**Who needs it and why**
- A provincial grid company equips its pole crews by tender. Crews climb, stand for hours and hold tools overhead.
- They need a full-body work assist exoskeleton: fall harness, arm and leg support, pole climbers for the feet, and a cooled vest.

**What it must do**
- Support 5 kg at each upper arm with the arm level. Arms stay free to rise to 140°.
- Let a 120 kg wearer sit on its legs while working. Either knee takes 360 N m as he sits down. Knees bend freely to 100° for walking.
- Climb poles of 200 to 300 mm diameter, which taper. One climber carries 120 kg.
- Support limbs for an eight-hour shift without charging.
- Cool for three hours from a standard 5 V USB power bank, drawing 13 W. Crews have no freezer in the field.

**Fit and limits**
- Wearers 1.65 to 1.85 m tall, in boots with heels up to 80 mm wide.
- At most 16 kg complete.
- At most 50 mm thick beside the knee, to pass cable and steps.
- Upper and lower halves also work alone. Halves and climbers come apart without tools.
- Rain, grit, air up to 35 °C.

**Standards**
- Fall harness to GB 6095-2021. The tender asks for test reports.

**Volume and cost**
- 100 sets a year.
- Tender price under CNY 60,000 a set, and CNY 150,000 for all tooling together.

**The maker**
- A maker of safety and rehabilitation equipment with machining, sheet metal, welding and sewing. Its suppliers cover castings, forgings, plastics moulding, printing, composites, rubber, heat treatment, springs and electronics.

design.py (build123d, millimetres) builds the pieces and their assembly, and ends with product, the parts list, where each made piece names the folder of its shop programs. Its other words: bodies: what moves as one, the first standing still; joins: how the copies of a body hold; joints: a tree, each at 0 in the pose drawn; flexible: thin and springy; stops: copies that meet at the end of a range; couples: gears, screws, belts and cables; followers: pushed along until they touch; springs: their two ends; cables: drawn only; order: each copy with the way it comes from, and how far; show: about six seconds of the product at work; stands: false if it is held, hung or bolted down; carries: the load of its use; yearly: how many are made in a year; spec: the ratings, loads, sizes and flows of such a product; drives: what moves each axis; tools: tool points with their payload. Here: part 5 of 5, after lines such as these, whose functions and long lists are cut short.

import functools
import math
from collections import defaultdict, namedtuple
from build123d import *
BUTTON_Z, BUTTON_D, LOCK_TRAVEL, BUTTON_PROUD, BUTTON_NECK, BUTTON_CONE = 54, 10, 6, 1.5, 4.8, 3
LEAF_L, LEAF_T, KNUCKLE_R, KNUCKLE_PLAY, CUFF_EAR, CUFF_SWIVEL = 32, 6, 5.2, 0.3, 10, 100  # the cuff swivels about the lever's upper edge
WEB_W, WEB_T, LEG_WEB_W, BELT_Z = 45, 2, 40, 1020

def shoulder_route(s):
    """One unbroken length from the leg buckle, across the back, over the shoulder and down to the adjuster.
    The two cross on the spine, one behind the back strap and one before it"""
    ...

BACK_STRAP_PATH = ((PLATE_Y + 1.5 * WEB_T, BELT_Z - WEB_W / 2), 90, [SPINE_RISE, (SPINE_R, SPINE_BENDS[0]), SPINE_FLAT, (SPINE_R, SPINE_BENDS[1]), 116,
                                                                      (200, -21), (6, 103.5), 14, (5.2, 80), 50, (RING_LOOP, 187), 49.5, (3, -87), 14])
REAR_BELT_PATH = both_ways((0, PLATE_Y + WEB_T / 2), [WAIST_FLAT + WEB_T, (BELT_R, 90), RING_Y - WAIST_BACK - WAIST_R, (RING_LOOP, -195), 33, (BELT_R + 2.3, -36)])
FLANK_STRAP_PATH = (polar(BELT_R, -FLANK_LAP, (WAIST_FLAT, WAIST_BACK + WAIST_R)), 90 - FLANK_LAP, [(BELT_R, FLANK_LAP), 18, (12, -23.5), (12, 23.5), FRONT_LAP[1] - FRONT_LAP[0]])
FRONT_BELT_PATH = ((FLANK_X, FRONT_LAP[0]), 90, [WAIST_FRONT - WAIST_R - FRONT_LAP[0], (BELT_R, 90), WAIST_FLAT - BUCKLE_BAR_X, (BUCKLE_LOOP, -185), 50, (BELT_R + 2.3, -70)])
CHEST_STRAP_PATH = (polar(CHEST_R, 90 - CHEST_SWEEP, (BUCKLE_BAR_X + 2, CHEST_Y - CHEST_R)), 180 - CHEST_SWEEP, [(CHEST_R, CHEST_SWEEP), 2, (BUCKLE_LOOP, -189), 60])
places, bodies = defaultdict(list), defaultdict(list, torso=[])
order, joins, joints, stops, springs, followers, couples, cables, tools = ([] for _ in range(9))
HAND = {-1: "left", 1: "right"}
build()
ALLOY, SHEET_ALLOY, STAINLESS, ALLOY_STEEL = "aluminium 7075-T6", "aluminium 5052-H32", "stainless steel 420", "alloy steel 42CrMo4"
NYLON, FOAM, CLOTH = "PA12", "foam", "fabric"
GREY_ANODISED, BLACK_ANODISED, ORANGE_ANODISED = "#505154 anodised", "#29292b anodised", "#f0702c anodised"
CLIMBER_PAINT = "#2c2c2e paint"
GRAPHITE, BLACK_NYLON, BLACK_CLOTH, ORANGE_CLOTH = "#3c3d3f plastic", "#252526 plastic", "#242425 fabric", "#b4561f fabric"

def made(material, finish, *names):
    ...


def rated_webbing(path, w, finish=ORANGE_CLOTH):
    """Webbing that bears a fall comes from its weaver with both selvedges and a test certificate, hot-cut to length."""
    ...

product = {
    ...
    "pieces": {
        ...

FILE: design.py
        **made(ALLOY, GREY_ANODISED, "Coupling receiver", "Coupling tongue", "Hip block", "Hip link", "Hip member", "Hip eye", "Ankle eye",
               "Thigh rod", "Upright rod", "Seat bow", "Knee fork", "Shank head", "Tube ferrule", "Ankle cross", "Arm lever", "Sheave yoke", "Torque knob",
               "Spring carriage", "Sheave", "Cooler stud", "Belt clamp", "Cuff leaf"),
        **made(ALLOY, BLACK_ANODISED, "Ankle bracket", "Heel plate", "Wide rail", "Narrow rail", "Shoulder head left", "Shoulder head right", "Head cheek left",
               "Head cheek right", "Park bolt"),
        **made(ALLOY, ORANGE_ANODISED, "Rocker latch", "Lock button"),
        **made(NYLON, GRAPHITE, "Thigh housing left", "Thigh housing right", "Shank housing left", "Shank housing right", "Thigh shell left",
               "Thigh shell right", "Calf shell left", "Calf shell right", "Knee cover", "Upright left", "Upright right", "Upright lid left",
               "Upright lid right", "Arm cuff"),
        **made(NYLON, BLACK_NYLON, "Heel cradle", "Lumbar cover", "Cooler cover", "Cooler base"),
        **made(NYLON, "#f0702c plastic", "Climber key"),
        **made(NYLON, "#8c8c8e plastic", "Hook shoe"),
        **made(STAINLESS, "stainless steel", "Hinge pin", "Knee pin", "Latch bolt", "Swing pin", "Lift journal"),
        **made(ALLOY_STEEL, "blackened steel", "Knee sector", "Knee pawl"),
        **made(ALLOY_STEEL, "zinc steel", "Climber hook"),
        **made(ALLOY_STEEL, "nickel", "Shank rod"),
        **made(ALLOY_STEEL, CLIMBER_PAINT, "Climber jaw", "Hook guide", "Guide collar", "Jaw gusset", "Heel brace", "Tread plate"),
        **made("rubber NR", "#7c7c7e rubber", "Hook pad"),
        **made("rubber NR", "black rubber", "Jaw pad", "Lift bumper"),
        **made("acetal (POM)", "white plastic", "Spring guide"),
        **made("spring steel", "blackened steel", "Lift spring"),
        **made("stainless steel 304", "stainless steel", "Latch spring", "Pawl spring"),
        **made("aluminium 6063-T6", "aluminium", "Heat sink"),
        **made("FR4", "green plastic", "Cooler board"),

        "Button screw M3x8": {"bought": "ISO7380 M3x8", "finish": "blackened steel"},
        "Button screw M3x12": {"bought": "ISO7380 M3x12", "finish": "blackened steel"},
        "Button screw M3x16": {"bought": "ISO7380 M3x16", "finish": "blackened steel"},
        "Button screw M3x25": {"bought": "ISO7380 M3x25", "finish": "blackened steel"},
        "Button screw M3x30": {"bought": "ISO7380 M3x30", "finish": "blackened steel"},
        "Button screw M4x8": {"bought": "ISO7380 M4x8", "finish": "blackened steel"},
        "Button screw M4x12": {"bought": "ISO7380 M4x12", "finish": "blackened steel"},
        "Button screw M8x12": {"bought": "ISO7380 M8x12", "finish": "blackened steel"},
        "Sunk screw M3x14": {"bought": "ISO10642 M3x14", "finish": "blackened steel"},
        "Sunk screw M4x10": {"bought": "ISO10642 M4x10", "finish": "blackened steel"},
        "Sunk screw M5x16": {"bought": "ISO10642 M5x16", "finish": "blackened steel"},
        "Tapping screw 9": {"bought": "TAPPING 2.9x9.5"},
        "Tapping screw 13": {"bought": "TAPPING 2.9x13"},
        "Tapping screw 25": {"bought": "TAPPING 2.9x25"},
        "Dowel 4x16": {"bought": "ISO2338 4x16"},
        "Dowel 5x12": {"bought": "ISO2338 5x12"},
        "Dowel 5x20": {"bought": "hardened dowel pin 5 m6 x 20, steel, ISO 8734", "material": "hardened steel", "finish": "hardened steel", "grams": 3.1},
        "Dowel 8x26": {"bought": "hardened dowel pin 8 m6 x 26, steel, ISO 8734", "material": "hardened steel", "finish": "hardened steel", "grams": 10.2},
        "Dowel 8x28": {"bought": "hardened dowel pin 8 m6 x 28, steel, ISO 8734", "material": "hardened steel", "finish": "hardened steel", "grams": 11},
        "Washer M4": {"bought": "ISO7089 M4"},
        "Stop screw": {"bought": "ISO4026 M4x10", "finish": "blackened steel"},
        "Insert M4": {"bought": "INSERT M4x6"},
        "E-clip": {"bought": "DIN6799 8"},
        "Small E-clip": {"bought": "DIN6799 4"},
        "Yoke stem": {"bought": "ROD M5x27"},
        "Lock nut M4": {"bought": "ISO10511 M4"},
        "Adjuster nut": {"bought": "ISO4035 M8"},
        "Bearing inner ring": {"bought": "BEARING 698"},
        "Bearing outer ring": {"bought": "BEARING 698"},
        "Pin screw": {"bought": "flanged button head screw ISO 7380-2 M6 x 10", "material": "alloy steel 10.9", "finish": "blackened steel", "grams": 3.6, "threads": [{"male": True, "d": 6, "pitch": 1, "from": [0, 0, 0], "to": [0, 0, -10]}]},
        "Hinge bush": {"bought": "wrapped composite bush 10 x 12 x 10", "material": "steel with bronze and PTFE lining", "finish": "tin-plated steel", "grams": 2.5},
        "Knee bush": {"bought": "wrapped composite bush 12 x 14 x 10", "material": "steel with bronze and PTFE lining", "finish": "tin-plated steel", "grams": 3.1},
        "Knee washer": {"bought": "composite thrust washer 22 x 38 x 1.5", "material": "steel with bronze and PTFE lining", "finish": "tin-plated steel", "grams": 8.2},
        "Cone washer": {"bought": "conical spring washer DIN 6796 M3, drawn pressed flat", "material": "spring steel", "finish": "blackened steel", "grams": 0.14},
        "Swing bush": {"bought": "flanged plain bush 10 x 12 x 7, flange 18, plastic", "material": "PA6", "finish": "dark grey plastic", "grams": 0.6},
        "Cord adjuster": {"bought": "hollow cable adjuster screw M8 x 18, bore 4.5", "material": "mild steel", "finish": "zinc steel", "grams": 6, "threads": [{"male": True, "d": 8, "pitch": 1.25, "from": [0, 0, 0], "to": [0, 0, 18]}]},
        "Knob bearing": {"bought": "miniature thrust ball bearing F10-18M, 10 x 18 x 5.5", "material": "hardened steel", "finish": "hardened steel", "grams": 5.4},
        "Needle bearing": {"bought": "drawn cup needle bearing HK0609, 6 x 10 x 9", "material": "hardened steel", "finish": "hardened steel", "grams": 2.5},
        "Axle 6x16": {"bought": "hardened dowel pin 6 m6 x 16, steel, ISO 8734", "material": "hardened steel", "finish": "hardened steel", "grams": 3.5},
        "Axle 6x20": {"bought": "hardened dowel pin 6 m6 x 20, steel, ISO 8734", "material": "hardened steel", "finish": "hardened steel", "grams": 4.4},
        "Axle 6x24": {"bought": "hardened dowel pin 6 m6 x 24, steel, ISO 8734", "material": "hardened steel", "finish": "hardened steel", "grams": 5.3},
        "Plunger body": {"bought": "ball plunger M4 x 9, slot, steel, 4 to 9 N", "material": "mild steel", "finish": "blackened steel", "grams": 0.67, "threads": [{"male": True, "d": 4, "pitch": 0.7, "from": [0, 0, -9], "to": [0, 0, 0]}]},
        "Plunger ball": {"bought": "ball plunger M4 x 9, slot, steel, 4 to 9 N", "material": "hardened steel", "finish": "hardened steel", "grams": 0.06},
        "Knee plunger body": {"bought": "ball plunger M6 x 14, slot, steel, 7 to 14 N", "material": "mild steel", "finish": "blackened steel", "grams": 2.3, "threads": [{"male": True, "d": 6, "pitch": 1, "from": [0, 0, -14], "to": [0, 0, 0]}]},
        "Knee plunger ball": {"bought": "ball plunger M6 x 14, slot, steel, 7 to 14 N", "material": "hardened steel", "finish": "hardened steel", "grams": 0.18},
        "Damper body": {"bought": "hydraulic damper 15 x 83, stroke 40, damped in compression, with return spring; 1 kN at 0.1 m/s, 2 kN at most", "material": "mild steel", "finish": "blackened steel", "grams": 42},
        "Damper rod": {"bought": "hydraulic damper 15 x 83, stroke 40, damped in compression, with return spring; 1 kN at 0.1 m/s, 2 kN at most", "material": "hardened steel", "finish": "chrome", "grams": 13},
        "Ball socket": {"bought": "angle ball joint DIN 71802 CS13 M8, with safety clip", "material": "mild steel", "finish": "zinc steel", "grams": 34, "threads": [{"male": False, "d": 8, "pitch": 1.25, "from": [-30, 0, 0], "to": [-16, 0, 0]}]},
        "Ball stud": {"bought": "angle ball joint DIN 71802 CS13 M8, with safety clip", "material": "hardened steel", "finish": "zinc steel", "grams": 19, "threads": [{"male": True, "d": 8, "pitch": 1.25, "from": [0, 0, 14], "to": [0, 0, 29.5]}]},
        "Roll pin 3x24": {"bought": "roll pin 3 x 24 to ISO 8752, 6.32 kN in double shear", "material": "spring steel", "finish": "blackened steel", "grams": 0.8},
        "Roll pin 4x20": {"bought": "roll pin 4 x 20 to ISO 8752, 11.24 kN in double shear", "material": "spring steel", "finish": "blackened steel", "grams": 1.2},
        "Roll pin 4x24": {"bought": "roll pin 4 x 24 to ISO 8752, 11.24 kN in double shear", "material": "spring steel", "finish": "blackened steel", "grams": 1.4},
        "Roll pin 4x30": {"bought": "roll pin 4 x 30 to ISO 8752, 11.24 kN in double shear", "material": "spring steel", "finish": "blackened steel", "grams": 1.8},
        "Roll pin 4x32": {"bought": "roll pin 4 x 32 to ISO 8752, 11.24 kN in double shear", "material": "spring steel", "finish": "blackened steel", "grams": 1.9},
        "Carbon tube": {"bought": "roll-wrapped square carbon fibre tube 20 x 20, bore 14.3, 186 long, 40% of its plies at 45 degrees", "material": "carbon fibre", "finish": "black plastic", "grams": 53},
        "Jaw plug": {"bought": "ribbed tube plug 30 x 25, for a wall of 1.5", "material": "LDPE", "finish": "black plastic", "grams": 2.3, "flexible": True},
        "Brace plug": {"bought": "ribbed tube plug 20, for a wall of 1.2", "material": "LDPE", "finish": "black plastic", "grams": 1.1, "flexible": True},
        "Lacing dial": {"bought": "lacing dial 30 mm with lace", "material": "PA6", "finish": "#2e2e30 plastic", "grams": 12, "threads": [{"male": False, "d": 3, "pitch": 0.5, "from": [0, 0, 0], "to": [0, 0, 6]}]},
        "Rear belt": rated_webbing(REAR_BELT_PATH, WEB_W),
        "Front belt": rated_webbing(FRONT_BELT_PATH, LEG_WEB_W),
        "Flank strap": rated_webbing(FLANK_STRAP_PATH, WEB_W, BLACK_CLOTH),
        "Chest strap": rated_webbing(CHEST_STRAP_PATH, LEG_WEB_W),
        "Back strap": rated_webbing(BACK_STRAP_PATH, WEB_W),
        "Shoulder strap left": rated_webbing(shoulder_route(-1), LEG_WEB_W),
        "Shoulder strap right": rated_webbing(shoulder_route(1), LEG_WEB_W),
        "D-ring": {"bought": "forged harness D-ring for 45 mm webbing, 22 kN", "material": "alloy steel", "finish": "chrome", "grams": 50},
        "Belt buckle": {"bought": "quick-connect harness buckle, 18 kN", "material": "aluminium", "finish": "black paint", "grams": 70},
        "Strap buckle": {"bought": "pass-through harness buckle frame, 15 kN", "material": "alloy steel", "finish": "zinc steel", "grams": 14},
        "Strap adjuster": {"bought": "three-bar harness adjuster for 40 mm webbing, the mate of the pass-through frame, 15 kN", "material": "alloy steel", "finish": "zinc steel", "grams": 22},
        "Vest buckle": {"bought": "dual-adjust clip buckle for 25 mm webbing", "material": "acetal (POM)", "finish": "black plastic", "grams": 11},
        "Hook tape": {"bought": "self-adhesive hook tape, 50 wide", "material": "fabric", "finish": "black fabric", "grams": 2.5},
        "Ladder strap": {"bought": "toothed ladder strap 18 x 240", "material": "TPU", "finish": "black plastic", "grams": 11},
        "Ratchet buckle": {"bought": "ratchet buckle for an 18 mm ladder strap", "material": "PA6", "finish": "black plastic", "grams": 22},
        "Cooling module": {"bought": "thermoelectric module TEC1-12706, 40 x 40, run at 5 V 11 W", "material": "ceramic", "finish": "white plastic", "grams": 22},
        "Water block": {"bought": "water block 40 x 40 x 12 with two barbs", "material": "aluminium", "finish": "aluminium", "grams": 30},
        "Pump": {"bought": "brushless water pump 5 V 1 W, 1 l/min", "material": "PPS", "finish": "black plastic", "grams": 35},
        "Tank": {"bought": "coolant tank 35 ml with filler cap and two barbs, filled", "material": "PC", "finish": "clear", "grams": 48},
        "Hose socket": {"bought": "in-line quick coupling for 4 mm hose, socket and plug, both self-sealing", "material": "acetal (POM)", "finish": "black plastic", "grams": 5},
        "Hose plug": {"bought": "in-line quick coupling for 4 mm hose, socket and plug, both self-sealing", "material": "acetal (POM)", "finish": "black plastic", "grams": 2},
        "Power bank": {"bought": "power bank 74 Wh, USB-C 5 V 3 A, with protection circuit and thermistor", "material": "PC", "finish": "dark grey plastic", "grams": 340},
        "USB plug": {"bought": "USB plug, USB-C, angled, moulded on a 4 mm cable, 3 A, with 5.1 k sink resistors", "material": "PVC", "finish": "black plastic", "grams": 3},
        "Fan frame": {"bought": "axial fan 40 x 40 x 20, 5 V, 15 m3/h", "material": "PBT-GF30", "finish": "black plastic", "grams": 16.2},
        "Fan rotor": {"bought": "axial fan 40 x 40 x 20, 5 V, 15 m3/h", "material": "PBT-GF30", "finish": "dark grey plastic", "grams": 11.2},
        "Fan leads": {"bought": "axial fan 40 x 40 x 20, 5 V, 15 m3/h", "material": "copper wire in pvc", "finish": "red and black plastic", "grams": 0.17},
        "Thermal cut-out": {"bought": "bimetal thermal cut-out KSD9700, 70 C, opens when hot, 5 A", "material": "PBT-GF30", "finish": "white plastic", "grams": 2},
        "Thermistor": {"bought": "NTC thermistor 10 k, surface probe", "material": "epoxy", "finish": "black plastic", "grams": 0.3},
        "Push switch": {"bought": "panel push switch M7, momentary, 0.5 A", "material": "PA6", "finish": "black plastic", "grams": 3, "threads": [{"male": True, "d": 7, "pitch": 0.75, "from": [0, 0, -2], "to": [0, 0, 3]}]},
        "Switch nut": {"bought": "panel nut M7 x 0.75", "material": "brass", "finish": "nickel", "grams": 0.6, "threads": [{"male": False, "d": 7, "pitch": 0.75, "from": [0, 0, 0], "to": [0, 0, 1.8]}]},
        "Lamp": {"bought": "LED 3", "finish": "#4080f0 plastic"},
        "Board plug": {"bought": "JST XH two-pole keyed plug in its board header, 3 A", "material": "PA6", "finish": "white plastic", "grams": 0.4},
        "Signal plug": {"bought": "JST PH two-pole keyed plug in its board header, 2 A", "material": "PA6", "finish": "white plastic", "grams": 0.2},
    },
    "bodies": bodies, "joins": joins, "joints": joints, "stops": stops, "springs": springs,
    "followers": followers, "couples": couples, "order": order,
    # The limbs are passive: the wearer moves them, springs lift the arms, and pawls lock the knees. Only the cooler has power.
    "drives": [],
    # One rail: 5 V, 3 A from the power bank's USB-C socket, through the 3 A fuse F1 on the cooler board (plug J1).
    # Cooling module, 2.2 A: switched by Q1 at two levels, plug J2, with the 70 C cut-out in its red lead.
    # Fan, 0.18 A: Q2, plug J3. Pump, 0.2 A: Q3, plug J6. Hot and cold probes: analogue inputs, plugs J4 and J7.
    # Switch (low, high, off): plug J5. Lamp, 5 mA: Q4, plug J8. Each has its own pair of leads.
    "cables": cables,
    "stands": False,  # it is worn
    "show": [
        {"move": {"right hip abduction": 14, "right hip flexion": 30, "right knee": 56, "right ankle pitch": 12, "right ankle roll": 8, "right hook": -40, "left lift": 45}, "seconds": 1.2},
        {"move": {"left hip abduction": 8, "left hip flexion": 50, "left knee": 59, "left ankle pitch": 10, "left ankle roll": -8, "right lift": 45}, "seconds": 1.2},
        {"move": {"left knee lock": LOCK_TRAVEL, "right knee lock": LOCK_TRAVEL}, "seconds": 0.4},
        {"move": {"left knee": 60, "right knee": 57, "left lift": 95, "right lift": 95, "left swing": 15, "right swing": 15, "fan": 360}, "seconds": 1.2},
        {"move": {"left knee": 59, "right knee": 56, "left knee lock": 0, "right knee lock": 0, "left lift": 20, "right lift": 20,
                  "left swing": 40, "right swing": -15, "left upright.turn": 6, "right upright.turn": 6, "fan": 720}, "seconds": 1.2},
        {"move": {"left lift": -50, "right lift": -50, "left cuff": CUFF_SWIVEL, "right cuff": CUFF_SWIVEL, "left swing": 10, "right swing": 10, "fan": 1080}, "seconds": 1.2},
    ],
    "tools": tools,
    "carries": [{"on": ["Arm cuff-1", "Arm cuff-2"], "newtons": 98}],  # 13 N m for each arm
    # A wearer of 120 kg sits in the thigh shells with the knees locked (180 N m, doubled as he sits down), or stands on one climber.
    "spec": {"volts": 5, "watts": 13, "run_hours": 3, "loads": [{"joint": f"{side} knee", "newton_metres": 360} for side in HAND.values()],
             "grams": 12400},
}
